**Background**

Clinical and food laboratories split one liquid sample into many small tubes by hand. The work is slow, and wrists suffer. We want a free-standing sample processing workstation: a six-axis collaborative arm on a cabinet, which pipettes from a covered source vessel into a rack of tubes. We expect to sell 50 a year.

**Goals**

- Fill 100 standard 1.5 mL tubes (Ø10.8 mm) with 500 µL each within 30 minutes, to ±2 %, eight hours a day.
- Hold 200 mL of sample, covered between draws. Leave no more than 5 mL behind.
- Pick up, check and discard tips unaided.
- Serve other tools later: 5 kg at the tool face, tool included, over the whole reach; reach at least 800 mm from the base axis; 180°/s at each joint; repeat within 0.1 mm.
- When stopped or without power, hold any pose with 5 kg. Staff must be able to free a trapped person.
- Let our own service staff replace worn parts in the joints.

**Constraints**

- Bay of 1,000 x 1,000 mm with the arm parked. Working surface 650 to 850 mm above an uneven floor. At most 180 kg.
- 230 V single phase, at most 730 W. Electrical equipment to IEC 60204-1. Jobs arrive by Ethernet.
- The site supplies its own safeguard (scanner, light curtain or hood switch). The station must obey it.
- Tool face to ISO 9409-1-50-4-M6.
- Tips: 500 µL, 53 mm long, rim Ø8.8 mm, bore tapering from 6.9 to 6.2 mm over 7 mm. They stand 9 mm apart in a box with the ANSI/SLAS 1 footprint, 127.76 x 85.48 mm.
- Indoors, wiped daily with 70 % ethanol. Nothing on the arm may catch a sleeve or a tube.
- Cost aim: €25,000 to make each station, and no more than €15,000 for tooling in all.

# The design

### Two load cases for one arm

Daily work is light. The farthest well lies 247 mm beside and 499 mm ahead of the base axis, so 556 mm away. There the upper arm stands within about 3° of upright. Forearm, wrists and head (estimated 8.8 kg) all taken at 0.54 m give 8.8 x 9.81 x 0.54 = 47 N m at the shoulder. The upper arm adds under 3.

The other tools are the hard case. Stretched level, wrist 3's axis lies 445 + 357 + 116 = 918 mm from the shoulder. The payload alone asks 5 x 9.81 x 0.918 = 45 N m. With the links I estimate 133 N m at the shoulder and 12 at wrist 1, both still to be measured.

### Where the layout could go either way

| Choice | Taken | Rejected, and why |
|---|---|---|
| Reducer | Strain wave, 100:1 | Planetary: 3 arcminutes of play is 0.8 mm at 918 mm; the brief allows 0.1 |
| Shoulder size | Same unit as base and elbow | Larger unit: the Ø110 flange already fills a Ø111 mouth in a Ø118 barrel; it needs a fatter barrel and a third joint design |
| Arm cable | Through hollow joints | Outside: catches sleeves and tubes |
| Pump | In the head | In the cabinet: 2 m of Ø2 hose adds 6.3 mL of air between piston and liquid |
| Housings | Sand cast | Die cast: five dies would exceed the tooling aim |

### Six joints from two cartridges

Each cartridge stacks reducer, frameless motor, brake and two encoder rings round a hollow output shaft; its drive board is added in the housing. Three large ones serve base, shoulder and elbow; three small ones serve the wrists.

| | Large | Small |
|---|---|---|
| Needed: pipetting / 5 kg stretched | 50 / 133 N m | 6 / 12 N m |
| Reducer, rated / peak | 67 / 157 N m | 7.8 / 28 N m |
| Motor at peak current, 80 / 70 % efficiency assumed | 1.96 x 100 x 0.8 = 157 N m | 0.40 x 100 x 0.7 = 28 N m |
| Brake x 100 | 240 N m | 40 N m |

180°/s means 3,000 rpm at the motor. The large joints give peak torque only up to about 110°/s.

The shaft bores are 22 and 10 mm. The wrist plug, 8 x 5 mm, measures 9.4 across its corners and just passes the smaller. Ahead of each joint board's plug the cable is tied to a printed bridge, so twist stays off the contacts.

A 19-bit ring on the output side resolves 0.011 mm at 918 mm. A second ring on the rotor gives the board the motor's angle.

### Links without bolt heads

Each output flange or tube collar sits in a socket and is held by six M3 or eight M4 radial countersunk screws. A dowel in a slot clocks it. A rubber band covers the screws and wipes the neighbour's face, which leaves a smooth barrel to clean.

The links are Ø76 x 3 aluminium tube, bonded and pinned to their collars. At the turned seat, Ø75.2 over Ø70, the section modulus is 10,400 mm³. The peak 157 N m gives 15 MPa, or about 45 at the edge of a pin hole.

### A pump that strips its own tip

A Ø6 piston moves 28.3 µL per millimetre. Its 20 mm stroke gives 500 µL and 65 µL of blow-out. One full motor step on the 2 mm lead is 0.28 µL. A draw takes 0.9 s at 20 mm/s, so I chose one channel; whether the arm's moves fit into the rest of the 18 s a tube is to be tested.

Six millimetres of overtravel press two sprung pins. These drive a sleeve onto the tip's rim, so ejection needs no second motor. Tip grip, springs and seal come to about 30 N, 22 mm ahead of the screw. Friction from that offset raises the thrust to about 52 N, or 0.055 N m at 30 % screw efficiency. The stepper is rated 0.15.

The nozzle tube holds 1.7 mL of air; with the barrel's 0.9 and what is left in the tip, about 2.8 mL lies between piston and liquid after a draw. A 40 mm column of water stretches it by about 11 µL, or 2.2 % of the draw, which calibration has to remove.

### Fixtures that cannot go on wrongly

The rack has three Ø8 pins and one Ø10 pin, which drop into sockets on the deck, so it seats one way only. The sockets' mouths catch a pin 3 mm aside.

The cup's floor falls 5 mm to a sump. With the tip 2 mm above it, 1.7 mL stays behind; a flat floor would keep 14 mL. A slit silicone septum covers the cup between draws. Used tips fall into a funnel on the left side, below the beam of an optical sensor.

### A heavy base, and brakes that each stop button closes

The frame is welded 40 x 40 x 4 steel tube on two 80 x 100 beams. The arm's four M8 bolts pass through the 8 mm deck into a 12 mm plate welded between two rails, so its moment goes to the frame and not into the deck.

Stretched over the rear with 5 kg, the arm tips with about 133 - 30 x 9.81 x 0.11 = 100 N m. Some 120 kg of cabinet and fixtures, 0.316 m inside the rear feet, resist with about 370.

Two fused 48 V rails leave the cabinet. One drives the motors. The other feeds brakes and logic, and no motor can feed it back. A stop button cuts both. Above 53 V a chopper burns returned energy: 53² / 6.8 Ω = 413 W.

Stop buttons sit in the right side, the rear and the front. Without the front one, whoever stands at the rack would have to reach round the corner; it makes the station 34 mm deeper.

In a power cut the station's mains lead is plugged into a power pack, a portable battery with a 230 V socket that comes with the station: 1,000 W, 700 Wh. With 85 % of that usable, it carries the full 730 W for 700 x 0.85 / 730 = 0.8 h. It is kept beside the bay and recharged each month while the station is off, so the two never draw together.

### Making fifty sets a year

| Pieces | Material | Process | What it asks of the shape |
|---|---|---|---|
| Joint housings, elbow | A356 | Sand cast, milled | One core; 4.5 and 3.5 mm barrel walls; machined ends |
| Flanges, casings, collars, foot | 6061 | Turned, drilled | Round; holes drilled after turning |
| Rotor shafts | C45 | Turned, journal ground | Steps falling one way |
| Caps, head casing, bridges, bracket, funnel | PA12 | Powder printed | No moulds; openings to empty the powder |
| Bands | NBR | Compression moulded | Rings with one sealing lip; three small moulds |
| Frame | S235 | Sawn, drilled, welded | Threads for the arm and holes for the deck's studs drilled after welding |
| Deck, shelf, panels | S235, DC01 | Laser cut | Flat, no bends |
| Rack, holder, lid; cup | Acetal | Milled; turned | Cut from top and underside, with one side hole at most |
| Piston, barrel, cone | 303 | Turned | Bored from the ends |

Reducers, motors, brakes, bearings, encoders, supplies and safety devices are bought. So are the bin and the power pack, which the model leaves out.

### Building it and opening it again

1. Weld, drill and coat the frame; fit feet and equipment shelf; bolt on the deck with its fixtures.
2. Build each cartridge on the bench and set the motor encoder's gap; slide it into its housing, screw on the output flange and set the output encoder's gap.
3. Mate the joints from the base outward; drive the radial screws; draw the bands over them.
4. Plug and tie the cables; close the caps.
5. Screw on the head, then fit the panels, the left one with its funnel already on, and the bracket.

Reducer, brake and encoders come out again by screws; the bearings are then drawn off their shafts. Stator and magnet rings are bonded, and are replaced with the casing, hub or shaft that carries them. The encoder's reader is soldered to the drive board and comes with it. With its casing off, the head leaves the flange after four M6 screws, one tie and one plug.

### Check against the brief

| Target | Verdict |
|---|---|
| 100 tubes in 30 min | To be tested; about 2 s of each 18 s is piston travel. Room for the tubes met: 10 x 10 wells of Ø11 for Ø10.8 |
| ±2 % at 500 µL | To be tested after calibration |
| 200 mL held, 5 mL left | Met: 224 mL below the lid's spigot; 1.7 mL below the tip |
| Tips taken, checked, discarded | To be tested; a bin comes with the station, 200 mm deep and 400 high, and stands against the left panel under the funnel, whose spout ends at 487 |
| Eight hours a day | To be tested. The static torque is within the rating, 50 of 67 and 6 of 7.8 N m; acceleration and cable life are unproven |
| 5 kg over the whole reach | Missed as continuous duty: 133 against 67 and 12 against 7.8 N m rated. Within the peaks of 157 and 28 for short spells, at lowered acceleration. The shoulder needs the larger unit after all, rated for 133 N m plus what a heavier wrist adds, and a stronger motor with it, as the present one is rated for 1.4 x 100 x 0.8 = 112 N m. Wrist 1 needs a unit rated for 12; both cost new castings |
| 800 mm reach | Met: 918 mm |
| 180°/s | To be tested when pipetting. Missed with 5 kg at full reach: the large joints give about 60 N m at that speed, against 133. To ask the buyer: may it move slower there? 133 x 3.14 / 0.8 = 522 W leaves the 600 W supply little for motor losses and the other joints |
| 0.1 mm repeatability | To be tested |
| Hold 5 kg unpowered | Met by calculation: 240 against 133, 40 against 12 N m |
| Free a person | To be tested, on the mains and from the power pack, which has to stand the supplies' switch-on surge: one brake at a time, by an enabling switch. Without the pack a brake must be forced, at full reach with about 260 N sideways or (240 + 133) / 0.918 = 406 N upward with 5 kg, and more closer in |
| Own service | Met: bearings are drawn off their journals; encoder rings come with their hub or shaft, readers with the board |
| 1,000 x 1,000 mm bay | Met: 822 x 857, arm parked; 330 + 200 + 369 = 899 wide with the bin |
| Surface height, uneven floor | Met: 752 mm, within 650 to 850, on levelling feet that lower it by about 7 mm or raise it by 16 |
| 180 kg | To be weighed; estimate 150, of which frame 52, deck 30, panels 20 |
| 230 V, 730 W | 230 V met. 730 W not shown: at full load the supplies give out 600 + 53 = 653 W, so together they must be 89.5 % efficient. To be read from their data sheets; if they fall short, the drive current has to be capped |
| IEC 60204-1 | To be tested |
| Ethernet, site safeguard | Ethernet met by a rear socket. The safeguard has its own socket and stops jobs through the safety relay; to be tested |
| Tool face, tip box | Tool face met in the nominal sizes of threads, recess, dowel hole and outside; the recess and the outside still need their fits, H7 and h8, on the drawing. It is turned to the standard's Ø63 for 6 mm, as a plain cone from the wrist's barrel would end at Ø70 and keep out tools that fit round it. Tip box met: frame opening 128.5 x 86.5 |
| Ethanol; nothing to catch | Wiping to be tested; no cable outside. The Ø63 tool flange leaves a groove above the head's casing, up to 7.5 mm deep and 12 high at its mouth; to be tested with sleeves and tubes |
| €25,000, and €15,000 tooling | Not costed; served by two joint sizes, sand castings and printed covers. The new castings for the stronger shoulder and wrist 1 add to both sums, the power pack, the bin, the third stop button, the brakes' hand releases and the joints' stops to the first |

Two weak spots stay open. In a power cut a trapped person waits until somebody has plugged in the power pack and the controller has started; if a supply or the joint's board has failed, the brake must still be forced. The joints have no hard stops, so only software limits protect the cables. Before release each brake needs a hand release that works without power or board, and each joint a stop that spares its cable; neither is in the model yet.

### Stronger joints before other tools

The model that follows doesn't have the stronger shoulder and wrist 1 yet; their reducers, motors and housings have to be worked out. They hold up only the later tools; until then the arm may carry nothing but its pipetting head. The brakes' hand releases, the joints' stops and the trial that frees a joint from the power pack hold up any release.

design.py (build123d, millimetres) builds the pieces and their assembly, and ends with product, the parts list, where each made piece names the folder of its shop programs. Part 1 of 5:

FILE: design.py
"""Sample processing workstation: a six-axis collaborative arm with a pipetting head, on a cabinet."""

import math
from collections import defaultdict, namedtuple
from types import SimpleNamespace as Sizes

from build123d import *


# ---------------------------------------------------------------- cabinet
DECK_W, DECK_D, DECK_T, DECK_Z = 670, 725, 8, 752
DECK_UNDER = DECK_Z - DECK_T
FRAME_W, FRAME_D = 657, 711
TUBE, TUBE_WALL, TUBE_R = 40, 4, 6  # square tube of the frame
BEAM_W, BEAM_H, BEAM_WALL, BEAM_R, BEAM_Z = 80, 100, 4, 5, 36
BEAM_TOP = BEAM_Z + BEAM_H
BEAM_Y = (FRAME_D - BEAM_W) / 2
POST_X, POST_Y, POST_L = (FRAME_W - TUBE) / 2, (FRAME_D - TUBE) / 2, DECK_UNDER - BEAM_TOP
RAIL_X_L, RAIL_Y_L, TIE_L = FRAME_W - 2 * TUBE, FRAME_D - 2 * TUBE, FRAME_D - 2 * BEAM_W
TOP_RAIL_Z, LOW_RAIL_Z = DECK_UNDER - TUBE / 2, BEAM_TOP + TUBE / 2
PANEL_T, PANEL_Z = 1.5, 129
PANEL_EDGE = 11.5  # panel screws from the frame's corner
FRONT_SCREW_Z, SIDE_SCREW_Z, SIDE_SCREW_LOW = (734, 147), (712, 196), 145
DECK_STUD, DECK_STUD_L, STUD_COLLAR = 220, 25, (11.5, 3)  # welded under the deck, from the middle of the front and rear rails
PAD_X, PAD_D, PAD_H, PAD_STUD = 290, 65, 18, 50
# The backing plate is let in flush between the arm rail and the rear rail, all lying face down on the welding table. Its threads and the studs' holes
# are drilled after welding, through one template of the deck, which also places the deck's studs
BACKING_W, BACKING_T, STUD_HOLE, STUD_ACCESS = 220, 12, 14, 24
SHELF_W, SHELF_D, SHELF_T, SHELF_SCREW = 652, 500, 3, 150  # with its two guards it closes the cabinet below
GUARD_LAP, GUARD_GAP, GUARD_SCREWS, GUARD_SLOT, GUARD_SLOTS, GUARD_PITCH = 14, 1.5, (-270, -90, 90, 270), (4, 45), 44, 12  # no opening passes a finger
SHELF_Z = BEAM_TOP + TUBE
INLET_AT, INLET_CUT = (200, 260), (27.5, 47.5)  # IEC 60320 C14 inlet in the rear panel
STOP_AT, STOP_HOLE = (-230, 640), 22.3  # IEC 60947-5-1 stop button in the right panel
REAR_STOP_AT = (-240, 640)  # a second one in the rear panel, for whoever tends the tip box and the funnel
FRONT_STOP_AT = (-180, 640)  # a third in the front panel, for whoever stands at the rack
RESET_AT, START_AT, BUTTON_HOLE = (-150, 640), (-100, 640), 22.2  # lit buttons in the right panel
SELECTOR_AT, ENABLE_AT = (100, 640), (160, 640)  # the axis selector and the enabling switch that free one joint, away from the start button
SAFETY_SOCKETS_AT, SAFETY_SOCKET_HOLE = [(-210, 260), (-250, 260)], 16.2  # IEC 61076-2-101 M12 sockets in the rear panel, for the safeguard and for outside stop buttons
DATA_AT = (-170, 260)  # Ethernet socket in the rear panel
# Equipment on the shelf: place, size, the ends that carry terminals, and its four screws. They enter the supplies no deeper than 4 and 2
SUPPLY_48 = Sizes(at=(130, 90), size=(225, 124, 41), ends=(1,), holes=(75, 25), screw=(4, 6))
SUPPLY_24 = Sizes(at=(190, -50), size=(99, 82, 30), ends=(1,), holes=(37, 31), screw=(3, 5))
CONTROLLER = Sizes(at=(-170, -65), size=(180, 120, 50), ends=(-1, 1), holes=(70, 45), screw=(4, 8))
CONTACTOR = Sizes(at=(-110, 90), size=(90, 70, 80), ends=(-1, 1), holes=(30, 25), screw=(4, 8))
RELAY = Sizes(at=(-190, -185), size=(100, 90, 110), ends=(-1, 1), holes=(28, 35), screw=(4, 8))
FUSES = Sizes(at=(-20, 190), size=(70, 40, 40), ends=(-1, 1), holes=(12, 12), screw=(4, 8))
BUS_BLOCK = Sizes(at=(-140, 190), size=(60, 70, 30), ends=(-1, 1), holes=(8, 27), screw=(4, 8))
CHOPPER = Sizes(at=(-30, -195), size=(90, 70, 35), ends=(-1, 1), holes=(22, 28), screw=(4, 8))
RESISTOR = Sizes(at=(160, -195), size=(165, 60, 30), ends=(-1,), holes=(60, 20), screw=(4, 8))
TERMINAL_PITCH, TERMINAL_LEDGE = 9.5, 17
BUS_POLES = Sizes(drive=-2, ground=-1, can=1, hold=2)  # of the bus terminals, from their middle; the CAN pair takes the middle pole too, and the arm's cable fans out to all five
EARTH_AT, PANEL_EARTH_AT, DECK_EARTH_AT, EARTH_STUD_L = (275, 0), (60, 320), (200, 0), 12  # studs on the shelf, the panels and the deck
EARTH_BAR_AT, EARTH_BAR, EARTH_BAR_SCREW, EARTH_WAYS = (40, -50), (9, 140, 9), 64, 12  # one wire to a way

# ---------------------------------------------------------------- arm: axes
BASE_Y, SHOULDER_Z = 206, 200
ARM_RAIL_Y, BACKING_D = 2 * BASE_Y - POST_Y, 2 * (POST_Y - BASE_Y) - TUBE  # the foot stands midway between its two rails
UPPER_ARM, FOREARM = 445, 357
UPPER_LEAN, FOREARM_LEAN = 26, 55  # from upright: backward, forward
ELBOW_RANGE, JOINT_RANGE, JOINT_SPEED, RATIO = 160, 360, 180, 100

# A socket takes an output flange or a tube collar. A radial dowel in a slot of its lip clocks it; the dowel and the radial screws lie under a rubber band.
LARGE_SOCKET = Sizes(name="Large", band_d=119, lip=113, bore=100, band=12, gap=0.8, screw=(4, 16), screw_z=5.6, count=8, dowel=16, dowel_z=6.5)
TUBE_SOCKET = Sizes(name="Tube", band_d=108.6, lip=103, bore=93, band=12, gap=0.8, screw=(4, 12), screw_z=5.6, count=8, dowel=16, dowel_z=6.5)
SMALL_SOCKET = Sizes(name="Small", band_d=78.6, lip=74, bore=65, band=10, gap=0.7, screw=(3, 10), screw_z=4.6, count=6, dowel=10, dowel_z=5.5)
SOCKET_LEDGE, SOCKET_PLAY, SINK_UNDER, SLIP, BAND_STRETCH = 3, 0.1, 0.2, 0.03, 0.021
SOCKET_DRAW = 0.1  # the spigot's threads lie so much higher than the countersinks, which draw it onto the floor
DOWEL_D, DOWEL_TIGHT, DOWEL_PLAY, DOWEL_UNDER = 4, 0.02, 0.04, 0.3
SEAL_LIP, SEAL_ROOT, SEAL_TIP, SEAL_LEAN, SEAL_PRESS = 1.8, 1.1, 1, 1, 0.4  # the band's lip, which wipes the neighbour's face

# The two sizes of joint. Heights run along the axis
LARGE = Sizes(
    name="Large", socket=LARGE_SOCKET, d=118, wall=4.5, mouth=111, ring=(37, 44), seam_angle=25,
    lug_r=51.5, lug_d=10, cap_screw=(3, 10), cap_round=8,
    seat=20, gear_d=110, gear_t=9, gear_pcd=102, gear_count=12, gear_screw=(4, 20), gear_body=90, gear_depth=27.5,
    out_d=76, out_pcd=57, out_screw=(4, 12), web=7, pocket=68,
    in_bore=29, in_shaft=35, in_d=42, in_end=33.5, in_pcd=35.5, in_screw=(3, 8), in_web=4,
    casing_t=4, casing_d=95, casing_rear=90, wall_at=79, brake_at=88,
    motor_d=85, stack=13, stack_at=58, winding=5.5, rim=2.2, gap_d=63, rotor_bore=51,
    hub_d=56, bearing=(50, 65, 7), spacer_d=54, wave=(58, 0.5), flats=48, shaft_end=112.5,
    brake=(88, 18), brake_ear=3, standoff_pcd=76, standoff=30, lead_r=37, lead_d=5, lead_way=50, plug_r=33, wire=2,
    tube=(26, 2), tail_bearing=(30, 42, 7), tail_at=104.1, collar=33.5, tube_screw=(4, 6), tube_screw_angle=135,
    hub_wall=4, motor_ring=(40, 50), output_ring=37, board_d=92, board_hole=24, board_notch=37, cable=6,
    bridge_lift=12, bridge_t=3.5, bridge_eye=(22, 36),
    rated=67, peak=157,
)
SMALL = Sizes(
    name="Small", socket=SMALL_SOCKET, d=78, wall=3.5, mouth=71, ring=(30, 36.5), seam_angle=22,
    lug_r=32.7, lug_d=8, cap_screw=(2.5, 8), cap_round=7,
    seat=18, gear_d=70, gear_t=7, gear_pcd=64, gear_count=8, gear_screw=(3, 16), gear_body=54, gear_depth=26,
    out_d=45, out_pcd=34, out_screw=(3, 8), web=4.5, pocket=42,
    in_bore=14, in_shaft=18, in_d=27, in_end=32.5, in_pcd=18, in_screw=(2, 6), in_web=3,
    casing_t=3, casing_d=58, casing_rear=55, wall_at=73.5, brake_at=82,
    motor_d=50, stack=14, stack_at=53.5, winding=4, rim=1.6, gap_d=35, rotor_bore=26,
    hub_d=31, bearing=(25, 37, 7), spacer_d=28, wave=(31, 0.4), flats=24, shaft_end=97.5,
    brake=(54, 10), brake_ear=2, standoff_pcd=44, standoff=20, lead_r=21.7, lead_d=4, lead_way=32.5, plug_r=21.7, wire=1.4,
    tube=(13, 1.5), tail_bearing=(15.875, 22.225, 4), tail_at=78, collar=17.6, tube_screw=(3, 4), tube_screw_angle=112.5,  # the bearing is 5/8 x 7/8 inch
    hub_wall=5, motor_ring=(22, 28), output_ring=20, board_d=68, board_hole=13, board_notch=26, cable=3.5,
    bridge_lift=5, bridge_t=2.5, bridge_eye=(9.5, 16.5),
    rated=7.8, peak=28,
)
OUT_FACE, OUT_PILOT, IN_PILOT = -1, 2, 3  # the reducer's output face, and the depths of its two pilots
AIR_GAP, MAGNET_OVER, SLOTS, POLES = 0.6, 2, 18, 20
BEARING_TIGHT, BEARING_FLOAT, SPACER_T, FLAT_PLAY = 0.01, 0.5, 1.5, 0.1  # the journals are k5
TAIL_STEP = 0.15  # the tail bearing floats in the rotor shaft; its seat ends in a step, so that it cannot wander off its journal
# Each encoder ring slides by RING_SET either way, is set to its reading gap by a gauge on the standoffs, and is locked. The large hub's two set screws bear on flats, with 0.2 N m.
RING_SET, HUB_GRIP, HUB_FLANGE, HUB_SCREW, HUB_SCREW_UNDER = 0.7, 4.5, 1, (3, 4), 2
# The wrists' rotor shaft is too thin for set screws. Its hub is a slit collar that grips all round: 0.08 N m on the screw holds 1 N m. A flat opposite the slit balances it.
# The tail bearing lies deep in that shaft, below its flats and 11 clear of the collar.
CLAMP_SCREW, CLAMP_R, CLAMP_SEAT, CLAMP_WELL, CLAMP_SLIT, CLAMP_ROOT, CLAMP_BALANCE = (1.6, 6), 15, 3, 3.2, 0.5, -6, 1.8
# The output shaft turns only its ring. Its set screw gets 0.25 N m (M4) or 0.15 (M3), which the thin wall bears, and thread lock keeps it.
TUBE_OUT, TUBE_FLAT, TUBE_THREAD = 1, 0.4, 8
MOTOR_RING_T, OUTPUT_RING_T, READER_W, READER_GAP, BOARD_T = 2.8, 1.7, 7, 0.5, 1.6
# A bridge on the board's standoffs has a finger at each bend of the bus. The cable is tied to it, so that neither twist nor pull reaches a plug
BRIDGE_BAR, BRIDGE_FOOT, BRIDGE_WELL, BRIDGE_FLOOR, BRIDGE_CLEAR, BRIDGE_STUD, BRIDGE_SCREW = 9, 7, 6.3, 1.5, 0.5, 6, (3, 5)
TIE_ANGLE, TIE_PLAY, FINGER_NOSE, BUS_OFF = 45, 0.3, 1.2, 1.5  # BUS_OFF: the cable leaves the hollow shaft so far off its axis
# seat: the thickness of what the cable is tied to; strap: width and thickness; head: width and height
LARGE_TIE = Sizes(name="Large cable tie", cable=LARGE.cable, seat=3, strap=(2.5, 1), head=(4.5, 3.6))
SMALL_TIE = Sizes(name="Small cable tie", cable=SMALL.cable, seat=2.5, strap=(1.8, 0.8), head=(3.4, 2.4))
LUG_ANGLES, MOTOR_LEAD_ANGLE, BRAKE_LEAD_ANGLE, READER_ANGLE, WRIST_FEED_ANGLE = (60, 180, 300), 270, 120, 45, 120
LUG_UNDER, LUG_H, CAP_WALL, GASKET_T, GASKET_GAP = 5, 11, 2.5, 2, 1.35
BEAD, BEAD_W, FIELD_H, FIELD_LINE, FIELD_LINE_AT = 1.2, 3.2, 0.5, (1, 0.4), 0.23  # a cap's rim, and the sunk field in its end; the line's place is a share of the diameter

# Housings. axis: from the face to the branch's axis; reach: from the barrel's axis to the socket's floor; seam: above the branch's axis.
BASE_HOUSING = Sizes(name="Base housing", joint=LARGE, axis=72, branch=117, reach=66, socket=LARGE_SOCKET, seam=45)
ARM_HOUSING = Sizes(name="Arm housing", joint=LARGE, axis=62, branch=106, reach=78, socket=TUBE_SOCKET, seam=42)
LONG_WRIST = Sizes(name="Long wrist housing", joint=SMALL, axis=65, branch=77, reach=53, socket=SMALL_SOCKET, seam=29)
SHORT_WRIST = Sizes(name="Short wrist housing", joint=SMALL, axis=53, branch=77, reach=53, socket=SMALL_SOCKET, seam=29)
# Caps. top: above the branch's axis.
BASE_CAP = Sizes(name="Base cap", housing=BASE_HOUSING, top=97, keys=False)
ARM_CAP = Sizes(name="Arm cap", housing=ARM_HOUSING, top=82, keys=False)
WRIST_CAP = Sizes(name="Wrist cap", housing=SHORT_WRIST, top=64, keys=False)
KEY_CAP = Sizes(name="Key cap", housing=LONG_WRIST, top=74, keys=True)
KEY_R, KEY_D, KEY_ANGLES, KEY_SOCKET_R = 15, 12, (65, 185, 305), 11

FOOT_D, FOOT_SKIRT, FOOT_CONE, FOOT_NECK, FOOT_ROOM = 148, 44, 99, 117, 104
FOOT_PCD, FOOT_SEAT, FOOT_SLOT, FOOT_SLOT_R, FOOT_DOWEL_PCD = 132, 26, 20, 69, 124
FOOT_H = SHOULDER_Z - BASE_HOUSING.axis - LARGE_SOCKET.band
ELBOW_OUT, ELBOW_REACH = 61, 78
LINK_TUBE, LINK_WALL, BOND = 76, 3, 0.1
LINK_SEAT_D, LINK_SEAT_BORE, LINK_PIN_Z, LINK_PIN_L = 75.2, 70.8, 28, 6  # the tubes' ends are turned true for the bond, and pinned
COLLAR_SEAT, COLLAR_CONE, COLLAR_H, COLLAR_END = 2, 28, 30, 82
WRIST_COLLAR_D, WRIST_COLLAR_SEAT, WRIST_COLLAR_H = 80, 16, 40
UPPER_TUBE_L = UPPER_ARM - 2 * (ARM_HOUSING.reach + COLLAR_SEAT)
FOREARM_TUBE_L = FOREARM - ELBOW_REACH - COLLAR_SEAT - LONG_WRIST.reach - WRIST_COLLAR_SEAT
TOOL_T, TOOL_D, TOOL_PCD, TOOL_RECESS, TOOL_RECESS_H, TOOL_WAY, PILOT_PLAY = 13, 63, 50, 31.5, 6, 22, 0.06  # ISO 9409-1-50-4-M6

# ---------------------------------------------------------------- pipetting head, from the middle of the tool flange
HEAD_W, HEAD_WALL, HEAD_TOP, HEAD_BOTTOM, HEAD_MOUTH = 70, 3, -2, -195, 42
HEAD_SIDE = [(51, HEAD_TOP), (-83, HEAD_TOP), (-109, -59), (-101, HEAD_BOTTOM), (-22, HEAD_BOTTOM)]
HEAD_SCREWS = [(y, z) for y in (-49, -81) for z in (-135, -166)]
HEAD_RECESS_D, HEAD_RECESS_H, PORT_AT, PORT_D = 14, 3.5, (-72, -98), 18
ADAPTER, ADAPTER_T, ADAPTER_LIP, ADAPTER_R, ADAPTER_PILOT, ADAPTER_SCREW_Y, ADAPTER_DOWEL_Y = 62, 12, 3, 6, 4, 7, 27
NOZZLE_Y = -66
SPINE_GAP, SPINE_T, SIGHT_D = 50, 4, 8
SPINE_SIDE = [(-32, -ADAPTER_LIP), (32, -ADAPTER_LIP), (32, -14), (20, -32), (20, -72), (-22, -174), (-90, -174), (-90, -66), (-32, -31)]
PLATE_Y, PLATE_SCREW_Y = (-84, -23.5), (-76, -34)  # the plates leave a straight way to the flange's four screws
MOTOR_PLATE_Z, MOTOR_PLATE_T, PUMP_PLATE_Z, PUMP_PLATE_T = -80, 8, -156, 10
SCREW_Y, SCREW_L, SCREW_LEAD, STEPPER, STEPPER_L, STEPPER_HOLES, STEPPER_PILOT = -44, 65, 2, 42.3, 34, 31, 22  # NEMA 17
ROD_X, ROD_D, ROD_L, ROD_SUNK = 17, 6, 80, 6.5
CARRIAGE_Z, CARRIAGE_T, CARRIAGE_W, CARRIAGE_Y = -104, 12, 47, (-82, -30)
NUT_D, NUT_BARREL, NUT_T, NUT_PCD, HOME_Y = 22, 10.2, 3.5, 16, -76
STROKE, EJECT = 20, 6  # the piston moves 500 microlitres and a blow-out of 65; the tip holds 690
PISTON_D, PISTON_L, PISTON_SUNK, MAGNET_SCREW = 6, 42, 4, (4, 8)
BARREL_D, BARREL_FLANGE, BARREL_FLANGE_T, BARREL_L, BARREL_PCD, BARREL_SOCKET, GLAND_T = 14, 26, 6, 52, 20, 16, 3
BARREL_TOP = PUMP_PLATE_Z + PUMP_PLATE_T + BARREL_FLANGE_T
SEAL_D, SEAL_H, CHAMBER_D, CHAMBER_L, AIR_WAY, CONE_BORE = 8.5, 1.9, 6.5, 33, 3, 2
PIN_X, PIN_D, PIN_HEAD, PIN_HEAD_T = 18, 4, 7, 3
PIN_L = CARRIAGE_Z - STROKE - PIN_HEAD_T - PUMP_PLATE_Z
SPRING_D, SPRING_WIRE, SPRING_COILS, SPRING_FREE = 6, 0.5, 10, 24
SPRING_L = PIN_L - PUMP_PLATE_T
NOZZLE_D, NOZZLE_WALL, NOZZLE_END, CONE_SPIGOT = 8, 2, -312, 8
CONE_SOCKET, CONE_SOCKET_MOUTH = 4.3, 5  # the tube's end is drilled to size for the cone's bond
NOZZLE_TOP = BARREL_TOP - BARREL_L + BARREL_SOCKET
YOKE_T, SLEEVE_COLLAR, SLEEVE_COLLAR_END, SLEEVE_D, SLEEVE_END = 6, 19, -201, 16, -318.5
TIP_TOP, TIP_END, TIP_RIM = -320, -373, 8.8  # tips stand 9 apart in their box
TIP_MOUTH, TIP_SEAT, TIP_SEAT_L = 6.9, 6.2, 7  # the tip's bore at its rim, and at the end of its taper
# The cone runs clear in the tip. An O-ring seals and grips it with about 20 N, whatever the height of the box
CONE_COLLAR, CONE_PLAY, CONE_NOSE, CONE_NOSE_L, CONE_SEAL, CONE_GROOVE, CONE_SEAL_AT = 1.5, 0.08, 4.4, 2.5, (5, 1), 1.3, 2.2

# ---------------------------------------------------------------- fixtures, from the middle of the deck's top
RACK_AT, RACK_W, RACK_D, RACK_H, RACK_RELIEF = (-155, -180), 210, 262, 40, 4
RACK_ROWS, RACK_PITCH, RACK_HOLE, RACK_HOLE_H = 10, (20.5, 25), 11, 25  # for 1.5 mL tubes of 10.8
LEG_AT, LEG, LEG_H, LEG_BLEND, LEG_PIN = (103, 129), 16, 28, 3.2, (8, 20)
KEY_PIN_D, WELL_MARK = 10, (5, 1)  # the rear left pin is thicker, so that the rack seats one way only; a dimple behind the first well marks it
SOCKET_D, SOCKET_H, SOCKET_FLOOR, LEG_PLAY, LEG_LEAD = 31, 30, 19.5, 0.6, (2.7, 4.7)  # the sockets' mouths guide a pin from 3 aside
HANDLE_L, HANDLE_OUT, HANDLE_BAR, HANDLE_H, HANDLE_R, HANDLE_ROUND = 128, 68, 16, 29, 22, 6
TENON_L, TENON_W, TENON_H, TENON_Y, TENON_SCREW_X = 30, 9, 16, 50, 97  # between two rows of wells
HOLDER_AT, HOLDER, HOLDER_H, HOLDER_FLOOR, HOLDER_SCREW = (168, -204), 126, 43, 20, 52
HOLDER_LUG = (18, 11, 16)
CUP_D, CUP_H, CUP_WALL, CUP_PLAY, POCKET_LEAD = 106, 54, 5, 0.3, 1
CUP_FLOOR, CUP_SUMP, CUP_FALL = 14, 16, 5  # the floor falls to a sump that the tip reaches with its rim above the septum
LID_D, LID_T, LID_SPIGOT, LID_TAB, SEPTUM_D, SEPTUM_T, LID_WAY = 112, 11, 6, 70, 38, 3, 30
LATCH_W, LATCH_TOP, LATCH_BOSS = 16, 60, 11
# Inside the pocket the latch's ball lies on the lower flank of a groove round the cup, and draws it down
DETENT_Z, DETENT_H, DETENT_FLANK, DETENT_DRAW, PLUNGER_L, PLUNGER_BALL, PLUNGER_OUT = 33, 1.2, 35, 0.25, 14, 3.5, 0.9
TIP_FRAME_AT, TIP_FRAME, TIP_FRAME_ROOM = (-213, 196), (148, 108), (128.5, 86.5)  # ANSI/SLAS 1 footprint of 127.76 x 85.48
TIP_RING_T, TIP_POST_D, TIP_POST_WALL, TIP_POST_L, TIP_POST_AT = 10, 7, 1.2, 32, (68.5, 48.5)
# The bracket's blocks: out from the left panel, along it, and from the deck's top
BRACKET_BLOCKS = [((-123, 0), (-277, -220), (-124, -58)), ((-90, -36), (-277, -220), (-70, 90)), ((-90, -36), (-303, -201), (79, 141)), ((-90, -55), (-215, -62), (96, 141))]
BRACKET_WALL, BRACKET_SCREW_Y, BRACKET_SCREW_Z, BRACKET_WAY, SENSOR_AT = 4, (-264, -233), -91, (-248.5, -116), (-72.5, 118.5)
# Covered windows under the foot and under the bar let the powder out and the cable in
FOOT_WINDOW = Sizes(name="Bracket cover", x=(-119, -4), y=(-273, -224), z=-124, screws=[(-108, -269), (-22, -228)])
BAR_WINDOW = Sizes(name="Sensor cover", x=(-86, -59), y=(-197, -73), z=96, screws=[(-82, -180), (-63, -115)])
COVER_T, COVER_PLAY, COVER_BOSS, SENSOR_D = 2.5, 0.3, (10, 9), 12
FUNNEL_AT, FUNNEL_D, FUNNEL_BODY, FUNNEL_NECK, FUNNEL_H, FUNNEL_WALL = (-58, 10, -117), 81, 87, 119, 148, 2.5
SPOUT_D, SPOUT_OFF, FUNNEL_LUG, FUNNEL_SCREW_Z = 46, -15, (28, -11, -61), (-22, -50)


# ================================================================ holes and profiles
PITCH = {1.6: 0.35, 2: 0.4, 2.5: 0.45, 3: 0.5, 4: 0.7, 5: 0.8, 6: 1, 8: 1.25, 10: 1.5, 12: 1.75, 16: 1.5}
CORE = {1.6: 1.25, 2: 1.6, 2.5: 2.05, 3: 2.5, 4: 3.3, 5: 4.2, 6: 5, 8: 6.8, 16: 14.5}
CLEAR = {1.6: 1.8, 2: 2.2, 2.5: 2.9, 3: 3.4, 4: 4.5, 5: 5.5, 6: 6.6, 8: 9, 12: 13}
SUNK_HEAD = 2.24  # ISO 10642
UP, DOWN = (Align.CENTER, Align.CENTER, Align.MIN), (Align.CENTER, Align.CENTER, Align.MAX)
FLIP = Rot(180, 0, 0)

# Holes of one size. Each place lies in the mouth, with its z out of the work. kind: drill, flat, ream or tap; sink: a countersink's diameter.
Holes = namedtuple("Holes", "places d depth kind sink blind", defaults=("drill", 0, False))


def facing(at, way):
    return Location(Plane(at, z_dir=way))


def spots(points, z, way=1):
    return [facing((x, y, z), (0, 0, way)) for x, y in points]


def polar(r, angle):
    return r * math.cos(math.radians(angle)), r * math.sin(math.radians(angle))


def bolt_circle(pcd, count, z, way=1, start=0):
    return spots([polar(pcd / 2, start + k * 360 / count) for k in range(count)], z, way)


def corners(x, y):
    return [(-x, -y), (x, -y), (x, y), (-x, y)]


def pilot_depth(holes):
    """How deep the drill's full diameter goes: in a blind hole, past the tap or the reamer."""
    return holes.depth + holes.blind * {"tap": 2 * PITCH.get(holes.d, 0), "ream": 0.8}.get(holes.kind, 0)


def drill(*sets):
    """Cuts sets of holes out of the part that is being built."""
    for holes in sets:
        with Locations(*holes.places):
            Cylinder(holes.d / 2, holes.depth, align=DOWN, mode=Mode.SUBTRACT)
            if holes.blind and holes.kind in ("tap", "ream"):
                pilot = CORE[holes.d] if holes.kind == "tap" else holes.d - 0.2
                Cylinder(pilot / 2, pilot_depth(holes), align=DOWN, mode=Mode.SUBTRACT)
                if holes.kind == "ream":
                    with Locations((0, 0, -pilot_depth(holes))):  # the drill's point
                        Cone(0, pilot / 2, 0.3 * pilot, align=DOWN, mode=Mode.SUBTRACT)
            if holes.sink:
                Cone(holes.d / 2, holes.sink / 2, (holes.sink - holes.d) / 2, align=DOWN, mode=Mode.SUBTRACT)


def chamfered(profile):
    """The corners (r, z) of a turned profile. A third figure is that corner's chamfer."""
    points = []
    for before, (r, z, *size), after in zip(profile[-1:] + profile[:-1], profile, profile[1:] + profile[:1]):
        for other in (before, after) if size else ():
            share = size[0] / math.dist((r, z), other[:2])
            points.append((r + (other[0] - r) * share, z + (other[1] - z) * share))
        points += [] if size else [(r, z)]
    return points


def half_section(profile):
    with BuildSketch(Plane.XZ) as sketch:
        Polygon(*chamfered(profile), align=None)
    return sketch.sketch


def turned(profile, *holes):
    with BuildPart() as piece:
        revolve(half_section(profile), Axis.Z)
        drill(*holes)
    return piece.part


def sleeve(bore, d, length):
    with BuildPart() as piece:
        with BuildSketch():
            Circle(d / 2)
            Circle(bore / 2, mode=Mode.SUBTRACT)
        extrude(amount=length)
    return piece.part


def block(x, y, z, mode=Mode.ADD):
    """A box between three pairs of limits, in the part that is being built."""
    with Locations((sum(x) / 2, sum(y) / 2, sum(z) / 2)):
        Box(x[1] - x[0], y[1] - y[0], z[1] - z[0], mode=mode)


# ================================================================ standard parts
SOCKET_HEAD = {1.6: (3, 1.5), 2: (3.8, 1.5), 2.5: (4.5, 2), 3: (5.5, 2.5), 4: (7, 3), 5: (8.5, 4), 6: (10, 5), 8: (13, 6)}
NUT, WASHER_T, TOOTHED_T = {4: (7, 3.2), 5: (8, 4.7), 10: (16, 8.4), 12: (18, 10.8)}, 2, 0.5


def make_screw(standard, d, length):
    head, key = SOCKET_HEAD[d]
    shank = [(0, -length), (d / 2, -length, 0.1 * d)]
    if standard == "ISO4762":
        top, profile = d, [(d / 2, 0), (head / 2, 0), (head / 2, d, 0.1 * d)]
    elif standard == "ISO4026":
        top, key, profile = 0, 0.5 * d, [(d / 2, 0)]
    elif standard == "ISO7380":
        top, key, profile = 0.55 * d, 0.625 * d, [(d / 2, 0), (0.95 * d, 0), (0.95 * d, 0.08 * d), (0.8 * d, 0.33 * d), (0.45 * d, 0.55 * d)]
    else:
        top, key, profile = 0, 0.625 * d, [(d / 2, d / 2 * (1 - SUNK_HEAD)), (d / 2 * SUNK_HEAD, 0)]
    with BuildPart() as screw:
        revolve(half_section([*shank, *profile, (0, top)]), Axis.Z)
        with BuildSketch(Plane.XY.offset(top)):
            RegularPolygon(key / 2, 6, major_radius=False)
        extrude(amount=-(0.55 if standard == "ISO4762" else 0.35) * d, mode=Mode.SUBTRACT)
    return screw.part


def make_nut(d, height=None):
    with BuildPart() as nut:
        with BuildSketch():
            RegularPolygon(NUT[d][0] / 2, 6, major_radius=False)
            Circle(d / 2, mode=Mode.SUBTRACT)
        extrude(amount=height or NUT[d][1])
    return nut.part


def make_dowel(d, length):
    return turned([(0, 0), (d / 2, 0, 0.5), (d / 2, length, 0.5), (0, length)])


def make_washer(d):
    return sleeve(d + 0.5, 2 * d, WASHER_T)


def make_toothed_washer():
    with BuildPart() as washer:
        with BuildSketch():
            Circle(4)
            Circle(2.15, mode=Mode.SUBTRACT)
            with PolarLocations(4, 8):
                Rectangle(1.8, 1, mode=Mode.SUBTRACT)
        extrude(amount=TOOTHED_T)
    return washer.part


def make_cable_bush(hole):
    """Soft; its shank is 3 per cent larger than its hole. It is slit, and goes round the cable once the plug has passed."""
    bore, shank, rim = 0.32 * hole, 0.515 * hole, hole / 2 + 2
    with BuildPart() as bush:
        revolve(half_section([(bore, -5), (shank, -5, 0.6), (shank, 0), (rim, 0), (rim, 1.5, 0.5), (bore, 1.5, 0.5)]), Axis.Z)
        block((0, rim), (-0.1, 0.1), (-5, 1.5), Mode.SUBTRACT)
    return bush.part


def make_weld_stud():
    d, height = STUD_COLLAR
    return turned([(0, -DECK_STUD_L), (5, -DECK_STUD_L, 1), (5, -height), (d / 2, -height, 1), (d / 2, 0), (0, 0)])


def make_earth_stud():
    return turned([(0, 0), (2.75, 0), (2.75, 1), (2, 1), (2, EARTH_STUD_L, 0.4), (0, EARTH_STUD_L)])


def make_lock_nut():
    with BuildPart() as nut:
        add(make_nut(10))
        revolve(half_section([(5, 8.4), (7.5, 8.4), (7.5, 11.4, 1.1), (5, 11.4)]), Axis.Z)  # holds the nylon ring
    return nut.part


def make_diamond_pin():
    """Its head touches the hole on two lands only, so that it clocks the adapter without fighting the pilot."""
    with BuildPart() as pin:
        revolve(half_section([(0, 0), (3, 0, 0.5), (3, 6.5), (0, 6.5)]), Axis.Z)
        with BuildSketch(Plane.XY.offset(6.5)):
            Circle(2.99)
            Polygon((4.4, 0), (0, 2.5), (-4.4, 0), (0, -2.5), align=None, mode=Mode.INTERSECT)
        extrude(amount=5.5)
        chamfer(pin.edges().group_by(Axis.Z)[-1], 0.4)
    return pin.part


def make_grooved_pin(d):
    length = LEG_PIN[1]
    with BuildPart() as pin:
        add(make_dowel(d, length))
        with Locations((0, 0, length)):
            with PolarLocations(d / 2, 3):
                Box(1, 0.8, length / 2, align=DOWN, mode=Mode.SUBTRACT)
    return pin.part


def make_insert(d, length):
    return turned([(d / 2, -length), (d / 2 + 0.5, -length), (d / 2 + 0.5, 0), (d / 2, 0)])


STANDOFF_STUD = 8


def standoff_depth(length):
    return min(6, length - 1)


def make_standoff(length, stud=STANDOFF_STUD):
    with BuildPart() as standoff:
        with BuildSketch():
            RegularPolygon(5.5 / 2, 6, major_radius=False)
        extrude(amount=length)
        Cylinder(1.5, stud, align=DOWN)
        drill(Holes(spots([(0, 0)], length), 3, standoff_depth(length)))
    return standoff.part


def make_spacer(length):
    with BuildPart() as spacer:
        with BuildSketch():
            RegularPolygon(5.5 / 2, 6, major_radius=False)
            Circle(1.5, mode=Mode.SUBTRACT)
        extrude(amount=length)
    return spacer.part


def make_cable_tie(tie):
    """Drawn tight round a cable along z and the seat on its +x side, with the tail cut off."""
    (width, t), r = tie.strap, tie.cable / 2
    with BuildPart() as loop:
        with BuildSketch():
            for grow, mode in ((t, Mode.ADD), (0, Mode.SUBTRACT)):
                Circle(r + grow, mode=mode)
                Rectangle(r + tie.seat + grow, 2 * (r + grow), align=(Align.MIN, Align.CENTER), mode=mode)
        extrude(amount=width / 2, both=True)
        block((r + tie.seat + t, r + tie.seat + tie.head[1]), *[(-tie.head[0] / 2, tie.head[0] / 2)] * 2)
    return loop.part


# Board sockets with their keyed plugs, mated: width, depth, height. The plugs enter from the side, and those of the bus pass the hollow shafts.
BUS_SOCKET, WRIST_SOCKET, MOTOR_SOCKET, BRAKE_SOCKET, SIGNAL_SOCKET = (12, 9, 7), (8, 9, 5), (11.8, 10, 6), (6, 8, 5), (10, 4.5, 6)


def make_board_socket(size):
    width, depth, height = size
    with BuildPart() as socket:
        Box(depth, width, height, align=UP)
        chamfer(socket.edges().filter_by(Axis.Z).group_by(Axis.X)[0], 0.8)  # keys the plug
        with Locations((0, 0, height)):
            Box(depth / 2, width / 3, 0.6, align=DOWN, mode=Mode.SUBTRACT)  # the latch
    return socket.part


# ================================================================ arm: sockets and bands
def radial(r, angle, z):
    return facing((*polar(r, angle), z), (*polar(1, angle), 0))


def socket_places(socket, d, lift=0):
    """The radial screws of a socket whose floor is z = 0, on a cylinder of d."""
    return [radial(d / 2, (k + 0.5) * 360 / socket.count, socket.screw_z + lift) for k in range(socket.count)]


def lip_holes(socket, floor=Location()):
    d = socket.screw[0]
    places = [floor * place for place in socket_places(socket, socket.lip)]
    return Holes(places, CLEAR[d], (socket.lip - socket.bore) / 2 + 0.5, sink=round(SUNK_HEAD * d + 2 * SINK_UNDER, 1))


def dowel_foot(socket):
    """The radius of the dowel's inner end."""
    return socket.lip / 2 - DOWEL_UNDER - socket.dowel


def spigot_holes(socket, bore=None):
    """The threads, and the dowel's hole."""
    d, length = socket.screw
    wall = (socket.bore - bore) / 2 + 0.5 if bore else 0
    depth = round(length + SINK_UNDER - (socket.lip - socket.bore) / 2 + 1.6 * PITCH[d], 1)
    return [Holes(socket_places(socket, socket.bore, SOCKET_DRAW), d, wall or depth, "tap", blind=not bore),
            Holes([radial(socket.bore / 2, 0, socket.dowel_z)], DOWEL_D - DOWEL_TIGHT, wall or socket.bore / 2 - dowel_foot(socket), "ream", blind=not bore)]


def slot_floor(socket):
    return socket.dowel_z - DOWEL_D / 2 - 0.5


def cut_dowel_slot(socket, floor):
    with Locations(floor * Pos((socket.lip + socket.bore) / 4, 0, slot_floor(socket))):
        Box((socket.lip - socket.bore) / 2 + 1, DOWEL_D + DOWEL_PLAY, socket.band, align=UP, mode=Mode.SUBTRACT)


def lip_profile(socket):
    top = socket.band - socket.gap
    return [(socket.lip / 2, 0), (socket.lip / 2, top), (socket.bore / 2, top, 0.5), (socket.bore / 2, 0), (socket.bore / 2 - SOCKET_LEDGE, 0)]


def add_lip(socket, floor):
    with Locations(floor):
        add(turned(lip_profile(socket)[:-1]))
    cut_dowel_slot(socket, floor)


def band_profile(socket):
    """As moulded. Stretched over the socket, it grows to band_d, and its lip is bent back by the neighbour's face."""
    bore, outside = (round(d * (1 - BAND_STRETCH), 1) / 2 for d in (socket.lip, socket.band_d))
    root, tip = socket.band - SEAL_LIP, socket.band + SEAL_PRESS
    return [(bore, 0), (outside, 0, 0.6), (outside, root), (outside - SEAL_LEAN, tip), (outside - SEAL_LEAN - SEAL_TIP, tip), (outside - SEAL_ROOT, root), (bore, root)]


def make_large_band():
    return turned(band_profile(LARGE_SOCKET))


def make_tube_band():
    return turned(band_profile(TUBE_SOCKET))


def make_small_band():
    return turned(band_profile(SMALL_SOCKET))


# ================================================================ arm: housings and caps
def branch_floor(h):
    return Location(Plane((h.reach, 0, h.axis), x_dir=(0, 0, 1), z_dir=(1, 0, 0)))


def seam_plane(h, origin=0):
    """The slanted face between housing and cap."""
    run, rise = polar(1, h.joint.seam_angle)
    return Plane((0, 0, h.axis + h.seam - origin), x_dir=(run, 0, rise), z_dir=(-rise, 0, run))


def barrel_length(h):
    return h.axis + h.seam + h.joint.d / 2 * math.tan(math.radians(h.joint.seam_angle)) + 6


def lug_tops(h):
    j, slope = h.joint, math.tan(math.radians(h.joint.seam_angle))
    return [(x, y, round(h.axis + h.seam + x * slope - LUG_UNDER)) for x, y in (polar(j.lug_r, a) for a in LUG_ANGLES)]


def gear_holes(h):
    j = h.joint
    d, length = j.gear_screw
    depth = round(length - j.gear_t - j.casing_t + 1.6 * PITCH[d], 1)
    return Holes(bolt_circle(j.gear_pcd, j.gear_count, j.seat + j.casing_t, -1, 180 / j.gear_count), d, depth, "tap", blind=True)


def lug_holes(h):
    d, length = h.joint.cap_screw
    return Holes([Pos(*top) for top in lug_tops(h)], d, length - 3 + 1, "tap", blind=True)


def housing_skin(h, stock=0):
    with BuildPart() as skin:
        with Locations((0, 0, -stock)):
            Cylinder(h.joint.d / 2, barrel_length(h) + stock, rotation=(0, 0, 180), align=UP)
        with Locations(branch_floor(h) * Pos(0, 0, stock)):
            Cylinder(h.branch / 2, h.reach + stock, align=DOWN)
    return skin.part


def housing_room(h, stock=0):
    """What the core leaves: the barrel with its seat ring and three lugs, and the branch."""
    j = h.joint
    seat, inside, top = j.seat + j.casing_t - stock, j.d / 2 - j.wall, barrel_length(h) + 1
    ledge, branch, slope = h.socket.bore / 2 - SOCKET_LEDGE, h.branch / 2 - j.wall, (j.ring[1] - j.ring[0]) / (inside - j.casing_d / 2)
    with BuildPart() as way:
        with Locations(branch_floor(h)):
            add(turned([(0, -h.reach), (branch, -h.reach), (branch, ledge - branch - j.wall), (ledge, -j.wall), (ledge, 3), (0, 3)]))
        revolve(half_section([(0, -1), (j.d / 2, -1), (j.d / 2, j.ring[1] + 1), (0, j.ring[1] + 1)]), Axis.Z, mode=Mode.SUBTRACT)
    with BuildPart() as room:
        revolve(half_section([(0, -3), (j.mouth / 2 - stock, -3), (j.mouth / 2 - stock, seat, *[stock] * bool(stock)), (j.casing_d / 2 - stock, seat), (j.casing_d / 2 - stock, j.ring[0] - stock * slope),
                              (inside, j.ring[1]), (inside, top), (0, top)]), Axis.Z)
        add(way.part)
        for (x, y, z), angle in zip(lug_tops(h), LUG_ANGLES):
            with BuildSketch(Plane.XY.offset(z + stock)):
                with Locations(Pos(x, y) * Rot(0, 0, angle) * Pos(j.lug_d / 2, 0)):
                    SlotCenterToCenter(j.lug_d, j.lug_d - 2.2)
            extrude(amount=-LUG_H - stock, mode=Mode.SUBTRACT)
    return room.part


def housing(h):
    j = h.joint
    with BuildPart() as body:
        add(housing_skin(h))
        add(housing_room(h), mode=Mode.SUBTRACT)
        split(bisect_by=seam_plane(h), keep=Keep.BOTTOM)
        add_lip(h.socket, branch_floor(h))
        with Locations(*lug_tops(h)):  # spot faces for the cap's pillars
            Cylinder(j.lug_d / 2, 3 * LUG_UNDER, align=UP, mode=Mode.SUBTRACT)
        with Locations((0, 0, j.seat + j.casing_t)):  # lead-in for the motor casing
            Cone(j.casing_d / 2 + 0.5, j.casing_d / 2, 0.5, align=UP, mode=Mode.SUBTRACT)
        drill(gear_holes(h), lug_holes(h), lip_holes(h.socket, branch_floor(h)))
    return body.part


def make_base_housing():
    return housing(BASE_HOUSING)


def make_arm_housing():
    return housing(ARM_HOUSING)


def make_long_wrist_housing():
    return housing(LONG_WRIST)


def make_short_wrist_housing():
    return housing(SHORT_WRIST)


def cap_seats(c):
    """Where the cap's screws bear, from the branch's axis."""
    return [Pos(x, y, z - c.housing.axis + 3) for x, y, z in lug_tops(c.housing)]


def cap(c):
    """Its origin lies where the barrel's axis meets the branch's."""
    h, j = c.housing, c.housing.joint
    well = SOCKET_HEAD[j.cap_screw[0]][0] + 0.6
    with BuildPart() as room:
        Cylinder(j.d / 2 - CAP_WALL, c.top - CAP_WALL, align=UP)
        fillet(room.edges().group_by(Axis.Z)[-1], j.cap_round - CAP_WALL)
        with Locations((0, 0, c.top)):  # thick behind the notches
            with PolarLocations(j.lug_r + 5, len(LUG_ANGLES), LUG_ANGLES[0]):
                Box(10, j.lug_d - 1, j.cap_round + 1, align=DOWN, mode=Mode.SUBTRACT)
    rim = seam_plane(h, h.axis).offset(GASKET_GAP)
    with BuildPart() as bead:
        Cylinder(j.d / 2 + BEAD, c.top, align=UP)
        split(bisect_by=rim.offset(BEAD_W), keep=Keep.BOTTOM)
        fillet(bead.faces().filter_by(GeomType.PLANE).sort_by(Axis.Z)[-1].edges(), 1.5 * BEAD)
    with BuildPart() as body:
        Cylinder(j.d / 2, c.top, align=UP)
        fillet(body.edges().group_by(Axis.Z)[-1], j.cap_round)
        add(bead.part)
        add(room.part, mode=Mode.SUBTRACT)
        split(bisect_by=rim, keep=Keep.TOP)
        for x, y, z in lug_tops(h):  # pillars
            with Locations((x, y, z - h.axis)):
                Cylinder(j.lug_d / 2 - 0.3, c.top - CAP_WALL + 0.3 - z + h.axis, align=UP)
        with Locations(*cap_seats(c)):  # the screws' wells
            Cylinder(well / 2, c.top, align=UP, mode=Mode.SUBTRACT)
        with Locations((0, 0, c.top)):  # notches through the rim
            with PolarLocations(j.lug_r + 5, len(LUG_ANGLES), LUG_ANGLES[0]):
                Box(10, well - 0.2, j.cap_round - 1.5, align=DOWN, mode=Mode.SUBTRACT)
        drill(Holes(cap_seats(c), CLEAR[j.cap_screw[0]], 3))
        field = j.lug_r - j.lug_d / 2 - 1
        with Locations((0, 0, c.top)):  # sunk field in the end
            Cylinder(field, FIELD_H, align=DOWN, mode=Mode.SUBTRACT)
        if c.keys:
            drill(Holes(spots([polar(KEY_R, a) for a in KEY_ANGLES], c.top), KEY_D + 2 * BOND, CAP_WALL))
        else:
            with BuildSketch(Plane.XY.offset(c.top - FIELD_H)):  # the line across it
                with Locations((round(FIELD_LINE_AT * j.d), 0)):
                    Rectangle(FIELD_LINE[0], j.d)
                Circle(field - 0.5, mode=Mode.INTERSECT)
            extrude(amount=-FIELD_LINE[1], mode=Mode.SUBTRACT)
    return body.part


def make_base_cap():
    return cap(BASE_CAP)


def make_arm_cap():
    return cap(ARM_CAP)


def make_wrist_cap():
    return cap(WRIST_CAP)


def make_key_cap():
    return cap(KEY_CAP)


def make_teach_key():
    return turned([(0, -8), (KEY_D / 2, -8), (KEY_D / 2, 0), (KEY_D / 2 + 1, 0), (KEY_D / 2 + 1, 0.8, 0.3), (KEY_D / 2 - 1, 0.8), (KEY_D / 2 - 1, 0.4), (0, 0.4)])


def gasket(j):
    stretch = 1 / math.cos(math.radians(j.seam_angle))
    outer, inner = j.d / 2 + 0.4, j.lug_r + j.lug_d / 2 + 0.3
    with BuildPart() as ring:
        with BuildSketch():
            Ellipse(outer * stretch, outer)
            Ellipse(inner * stretch + 0.4, inner, mode=Mode.SUBTRACT)
        extrude(amount=GASKET_T)
    return ring.part


def make_large_gasket():
    return gasket(LARGE)


def make_small_gasket():
    return gasket(SMALL)


# ================================================================ arm: the joint's cartridge
def reducer_holes(j, z, way=-1):
    return bolt_circle(j.gear_pcd, j.gear_count, z, way, 180 / j.gear_count)


def output_threads(j):
    return Holes(bolt_circle(j.out_pcd, j.gear_count, OUT_FACE - j.seat, -1), j.out_screw[0], 1.5 * j.out_screw[0])


def input_threads(j):
    return Holes(bolt_circle(j.in_pcd, 6, j.in_end), j.in_screw[0], 4.5)


def make_reducer_case(j):
    """Circular spline and the outer ring of the crossed roller bearing. The flange seats on z = 0."""
    front, room, bore = OUT_FACE - j.seat + OUT_PILOT + 1, j.out_d / 2 + 0.45, j.in_shaft / 2 + 0.45
    return turned([(room, front), (j.gear_body / 2, front, 0.8), (j.gear_body / 2, -j.gear_t), (j.gear_d / 2, -j.gear_t), (j.gear_d / 2, 0), (j.gear_body / 2, 0),
                   (j.gear_body / 2, j.gear_depth, 0.8), (bore, j.gear_depth), (bore, -2), (room, -2)], Holes(reducer_holes(j, -j.gear_t), CLEAR[j.gear_screw[0]], j.gear_t))


def make_reducer_output(j):
    """Flexspline and the inner ring of the crossed roller bearing."""
    face, bore = OUT_FACE - j.seat, j.in_shaft / 2 + 0.45
    return turned([(bore, face), (j.out_d / 2, face, 0.5), (j.out_d / 2, -2.3), (bore, -2.3)], output_threads(j))


def make_wave_generator(j):
    front, neck = OUT_FACE - j.seat + 0.5, j.gear_depth + 0.4
    return turned([(j.in_bore / 2, front), (j.in_shaft / 2, front), (j.in_shaft / 2, neck), (j.in_d / 2, neck), (j.in_d / 2, j.in_end, 0.4), (j.in_bore / 2, j.in_end)], input_threads(j))

def casing_profile(j):
    """From the reducer's seat: its pilot, the stator's seat, the room for the windings, a rim that guides the magnet ring in, and the bore in which the rear bearing floats."""
    gear, stator, wall, end = j.gear_depth + 1, j.stack_at + j.stack - j.seat, j.wall_at - BEARING_FLOAT - j.seat, j.brake_at - j.seat
    pilot, coils, race = (j.casing_d - SLIP) / 2, j.motor_d / 2 - j.rim + 1, (j.bearing[1] + SLIP) / 2
    return [(j.gear_body / 2 + 0.01, 0, 0.5), (j.gear_d / 2, 0, 0.3), (j.gear_d / 2, j.casing_t), (pilot, j.casing_t), (pilot, gear + 1), (j.casing_rear / 2, gear + 5),
            (j.casing_rear / 2, end, 0.5), (race, end, 0.4), (race, wall), (j.gap_d / 2, wall), (j.gap_d / 2, wall - 1), (coils, wall - 1), (coils, stator),
            (j.motor_d / 2 + 0.025, stator), (j.motor_d / 2 + 0.025, gear, 0.5), (j.gear_body / 2 + 0.01, gear)]


def standoff_points(j):
    return [polar(j.standoff_pcd / 2, a) for a in LUG_ANGLES]


def casing_holes(j):
    end, wall = j.brake_at - j.seat, j.brake_at - j.wall_at + BEARING_FLOAT + 1
    return [Holes(reducer_holes(j, 0), CLEAR[j.gear_screw[0]], j.casing_t), Holes(spots(standoff_points(j), end), 3, wall, "tap"),
            Holes(spots([polar(j.lead_r, MOTOR_LEAD_ANGLE)], end), j.lead_d, wall)]


def make_large_motor_casing():
    return turned(casing_profile(LARGE), *casing_holes(LARGE))


def make_small_motor_casing():
    return turned(casing_profile(SMALL), *casing_holes(SMALL))


def on_rotor_shaft(j, t):
    return t - j.seat - j.in_end


def neck_d(j):
    return j.bearing[0] - FLAT_PLAY


def tail_stop(j):
    """In the rotor shaft's bore: the end of the tail bearing's seat, the step, and the undercut behind it that leaves the screws' heads their room."""
    bore, stop = (j.tail_bearing[1] + SLIP) / 2, on_rotor_shaft(j, j.tail_at - 2 * RING_SET)
    return [(bore, stop), (bore - TAIL_STEP, stop - TAIL_STEP), (bore - TAIL_STEP, stop - 1), (bore, stop - 2), (bore, j.in_web)]


def rotor_shaft_profile(j, stock=0, undercut=True):
    """From the wave generator's end: pilot, the magnet ring's seat, the bearing's journal with its stock for grinding, and the neck for brake and encoder hub."""
    rotor, shoulder, neck, end = (on_rotor_shaft(j, t) for t in (j.stack_at - MAGNET_OVER, j.wall_at - SPACER_T, j.wall_at + j.bearing[2] + 0.5, j.shaft_end))
    seat, journal, bore = (j.rotor_bore - 0.04) / 2, (j.bearing[0] + BEARING_TIGHT) / 2 + stock, (j.tail_bearing[1] + SLIP) / 2
    stop = tail_stop(j) if undercut else [*tail_stop(j)[:2], (bore - TAIL_STEP, j.in_web)]
    return [(j.in_d / 2 + 0.01, -IN_PILOT, 0.3), (j.hub_d / 2, -IN_PILOT, 0.3), (j.hub_d / 2, rotor), (seat, rotor), (seat, shoulder), (journal, shoulder), (journal, neck),
            (neck_d(j) / 2, neck + 0.5), (neck_d(j) / 2, end, 0.3), (bore, end, 0.3), *stop, (j.in_bore / 2, j.in_web), (j.in_bore / 2, 0), (j.in_d / 2 + 0.01, 0)]


def rotor_shaft_holes(j):
    return [Holes(bolt_circle(j.in_pcd, 6, 0, -1), CLEAR[j.in_screw[0]], j.in_web)]


def rotor_shaft(j):
    with BuildPart() as shaft:
        revolve(half_section(rotor_shaft_profile(j)), Axis.Z)
        for side in ((j.flats / 2, j.hub_d), (-j.hub_d, -j.flats / 2)):  # two flats drive the brake's disc and the encoder hub
            block((-j.hub_d, j.hub_d), side, (on_rotor_shaft(j, j.brake_at), on_rotor_shaft(j, j.shaft_end)), Mode.SUBTRACT)
        drill(*rotor_shaft_holes(j))
    return shaft.part


def make_large_rotor_shaft():
    return rotor_shaft(LARGE)


def make_small_rotor_shaft():
    return rotor_shaft(SMALL)


def spacer_profile(j):
    """The bearing's shoulder, which the magnet ring could not pass if it were turned on the shaft."""
    bore = (j.bearing[0] + 2 * SLIP) / 2
    return [(bore, 0), (j.spacer_d / 2, 0), (j.spacer_d / 2, SPACER_T), (bore, SPACER_T)]


def make_large_bearing_spacer():
    return turned(spacer_profile(LARGE))


def make_small_bearing_spacer():
    return turned(spacer_profile(SMALL))


def make_wave_washer(j):
    """At its working height, between the rear bearing's outer ring and the brake."""
    (bore, t), (_, race, width) = j.wave, j.bearing
    wave = (j.brake_at - j.wall_at - width - t) / 2
    rims = [Edge.make_spline([(*polar(d / 2, a), wave * (1 + math.cos(math.radians(3 * a)))) for a in range(0, 360, 10)], periodic=True) for d in (bore, race - 0.4)]
    with BuildPart() as washer:
        extrude(Face.make_surface_from_curves(*rims), amount=t, dir=(0, 0, 1))
    return washer.part


def make_stator(j):
    with BuildPart() as stack:
        add(sleeve(j.gap_d, j.motor_d, j.stack))
        with PolarLocations(j.gap_d / 2, SLOTS):
            Box(2.4, 1.2, j.stack, align=UP, mode=Mode.SUBTRACT)  # slot mouths
    return stack.part


def make_windings(j):
    outer, inner = j.motor_d / 2 - j.rim, j.gap_d / 2 + 1.3
    with BuildPart() as coils:
        for root, end in ((0, -j.winding), (j.stack, j.stack + j.winding)):
            revolve(half_section([(inner, root), (outer, root), (outer, end, 1.2), (inner, end, 1.2)]), Axis.Z)
            with Locations((0, 0, end)):
                with PolarLocations((outer + inner) / 2, SLOTS, start_angle=180 / SLOTS):
                    Box(outer - inner + 2, 1, 1.5 * j.winding, mode=Mode.SUBTRACT)  # between the coils
    return coils.part


def make_rotor(j):
    outer, length = j.gap_d / 2 - AIR_GAP, j.stack + 2 * MAGNET_OVER
    with BuildPart() as rotor:
        add(sleeve(j.rotor_bore, 2 * outer, length))
        with PolarLocations(outer, POLES):
            Box(outer - j.rotor_bore / 2, 0.5, length, align=UP, mode=Mode.SUBTRACT)  # between the magnets
    return rotor.part


def make_bearing_inner(bore, race, width):
    return sleeve(bore, bore + 0.32 * (race - bore), width)


def make_bearing_outer(bore, race, width):
    return sleeve(bore + 0.32 * (race - bore) + 0.1, race, width)


def make_brake_body(j):
    """Coil, springs and pressure plates; scalloped for the standoffs and the motor's leads."""
    (d, height), hub, disc = j.brake, j.bearing[0] / 2 + 2.5, j.standoff_pcd / 2 - 4.4
    with BuildPart() as body:
        revolve(half_section([(hub, 0), (d / 2, 0), (d / 2, height, 0.6), (hub, height), (hub, 4.7), (disc, 4.7), (disc, 2.3), (hub, 2.3)]), Axis.Z)
        for angle, floor, r in [*((a, j.brake_ear, j.standoff_pcd / 2) for a in LUG_ANGLES), (MOTOR_LEAD_ANGLE, 0, j.lead_r)]:
            with BuildSketch(Plane.XY.offset(floor)):
                with Locations(Rot(0, 0, angle) * Pos(r + 5, 0)):
                    SlotCenterToCenter(10, 7.2)
            extrude(amount=height, mode=Mode.SUBTRACT)
        drill(Holes(spots(standoff_points(j), j.brake_ear), CLEAR[3], j.brake_ear))
    return body.part


def make_brake_disc(j):
    bore, hub, disc = j.bearing[0] / 2, j.bearing[0] / 2 + 2, j.standoff_pcd / 2 - 4.9
    with BuildPart() as brake:
        revolve(half_section([(0, 0.5), (hub, 0.5), (hub, 2.5), (disc, 2.5), (disc, 4.5), (hub, 4.5), (hub, j.brake[1] - 1), (0, j.brake[1] - 1)]), Axis.Z)
        with BuildSketch():  # it slides on the shaft's flats
            Circle(bore)
            Rectangle(2 * hub, j.flats + FLAT_PLAY, mode=Mode.INTERSECT)
        extrude(amount=j.brake[1], mode=Mode.SUBTRACT)
    return brake.part


def hub_r(j):
    return j.bearing[0] / 2 + j.hub_wall


def encoder_hub_profile(j):
    """Over the rotor shaft's end, z = 0. It passes over the output shaft's ring."""
    bore, outside, top = (neck_d(j) + SLIP) / 2, hub_r(j), RING_SET + HUB_FLANGE
    pilot, way = j.motor_ring[0] / 2 - 0.03, j.output_ring / 2 + 0.3
    return [(bore, -HUB_GRIP, 0.3), (outside, -HUB_GRIP, 0.3), (outside, top, 0.3), (pilot, top), (pilot, top + 0.6), (way, top + 0.6), (way, RING_SET), (bore, RING_SET)]


def hub_screws(r):
    return [radial(r, angle, -HUB_SCREW_UNDER) for angle in (90, 270)]


def set_screw_holes():
    return Holes(hub_screws(hub_r(LARGE)), HUB_SCREW[0], LARGE.hub_wall + 0.5, "tap")


def make_large_encoder_hub():
    return turned(encoder_hub_profile(LARGE), set_screw_holes())


CLAMP_TOP = RING_SET - CLAMP_SLIT
CLAMP_PLACE = facing((CLAMP_R, CLAMP_SEAT, (CLAMP_TOP - HUB_GRIP) / 2), (0, 1, 0))


def clamp_holes():
    """The screw's way through one jaw, and its thread in the other."""
    d, length = CLAMP_SCREW
    return [Holes([CLAMP_PLACE], CLEAR[d], CLAMP_SEAT, "flat", blind=True), Holes([CLAMP_PLACE * Pos(0, 0, -CLAMP_SEAT)], d, length - CLAMP_SEAT + 2 * PITCH[d], "tap", blind=True)]


def make_small_encoder_hub():
    r = hub_r(SMALL)
    with BuildPart() as hub:
        revolve(half_section(encoder_hub_profile(SMALL)), Axis.Z)
        with BuildSketch(Plane.XZ.offset(-CLAMP_SEAT)):  # a notch for the screw's head
            with Locations((CLAMP_R + r / 2, CLAMP_PLACE.position.Z)):
                SlotCenterToCenter(r, CLAMP_WELL)
        extrude(amount=-r, mode=Mode.SUBTRACT)
        drill(*clamp_holes())
        block((CLAMP_ROOT, 2 * r), (-2 * r, 2 * r), (CLAMP_TOP, RING_SET), Mode.SUBTRACT)  # frees the jaws from the ring's seat
        block((0, 2 * r), (-CLAMP_SLIT / 2, CLAMP_SLIT / 2), (-HUB_GRIP, CLAMP_TOP), Mode.SUBTRACT)
        block((-2 * r, CLAMP_BALANCE - r), (-r, r), (-r, r), Mode.SUBTRACT)
    return hub.part


def board_at(j):
    return j.brake_at + j.brake_ear + j.standoff


def ring_top(j):
    return j.shaft_end + RING_SET + HUB_FLANGE + MOTOR_RING_T


def make_motor_ring(j):
    return sleeve(*j.motor_ring, MOTOR_RING_T)


def make_output_ring(j):
    return sleeve(j.tube[0] + 0.05, j.output_ring, OUTPUT_RING_T)


def reader_span(j):
    return j.tube[0] / 2 + 1, j.motor_ring[1] / 2


def make_encoder_reader(j):
    inner, outer = reader_span(j)
    with BuildPart() as reader:
        Box(outer - inner, READER_W, board_at(j) - ring_top(j) - READER_GAP, align=UP)
    return reader.part
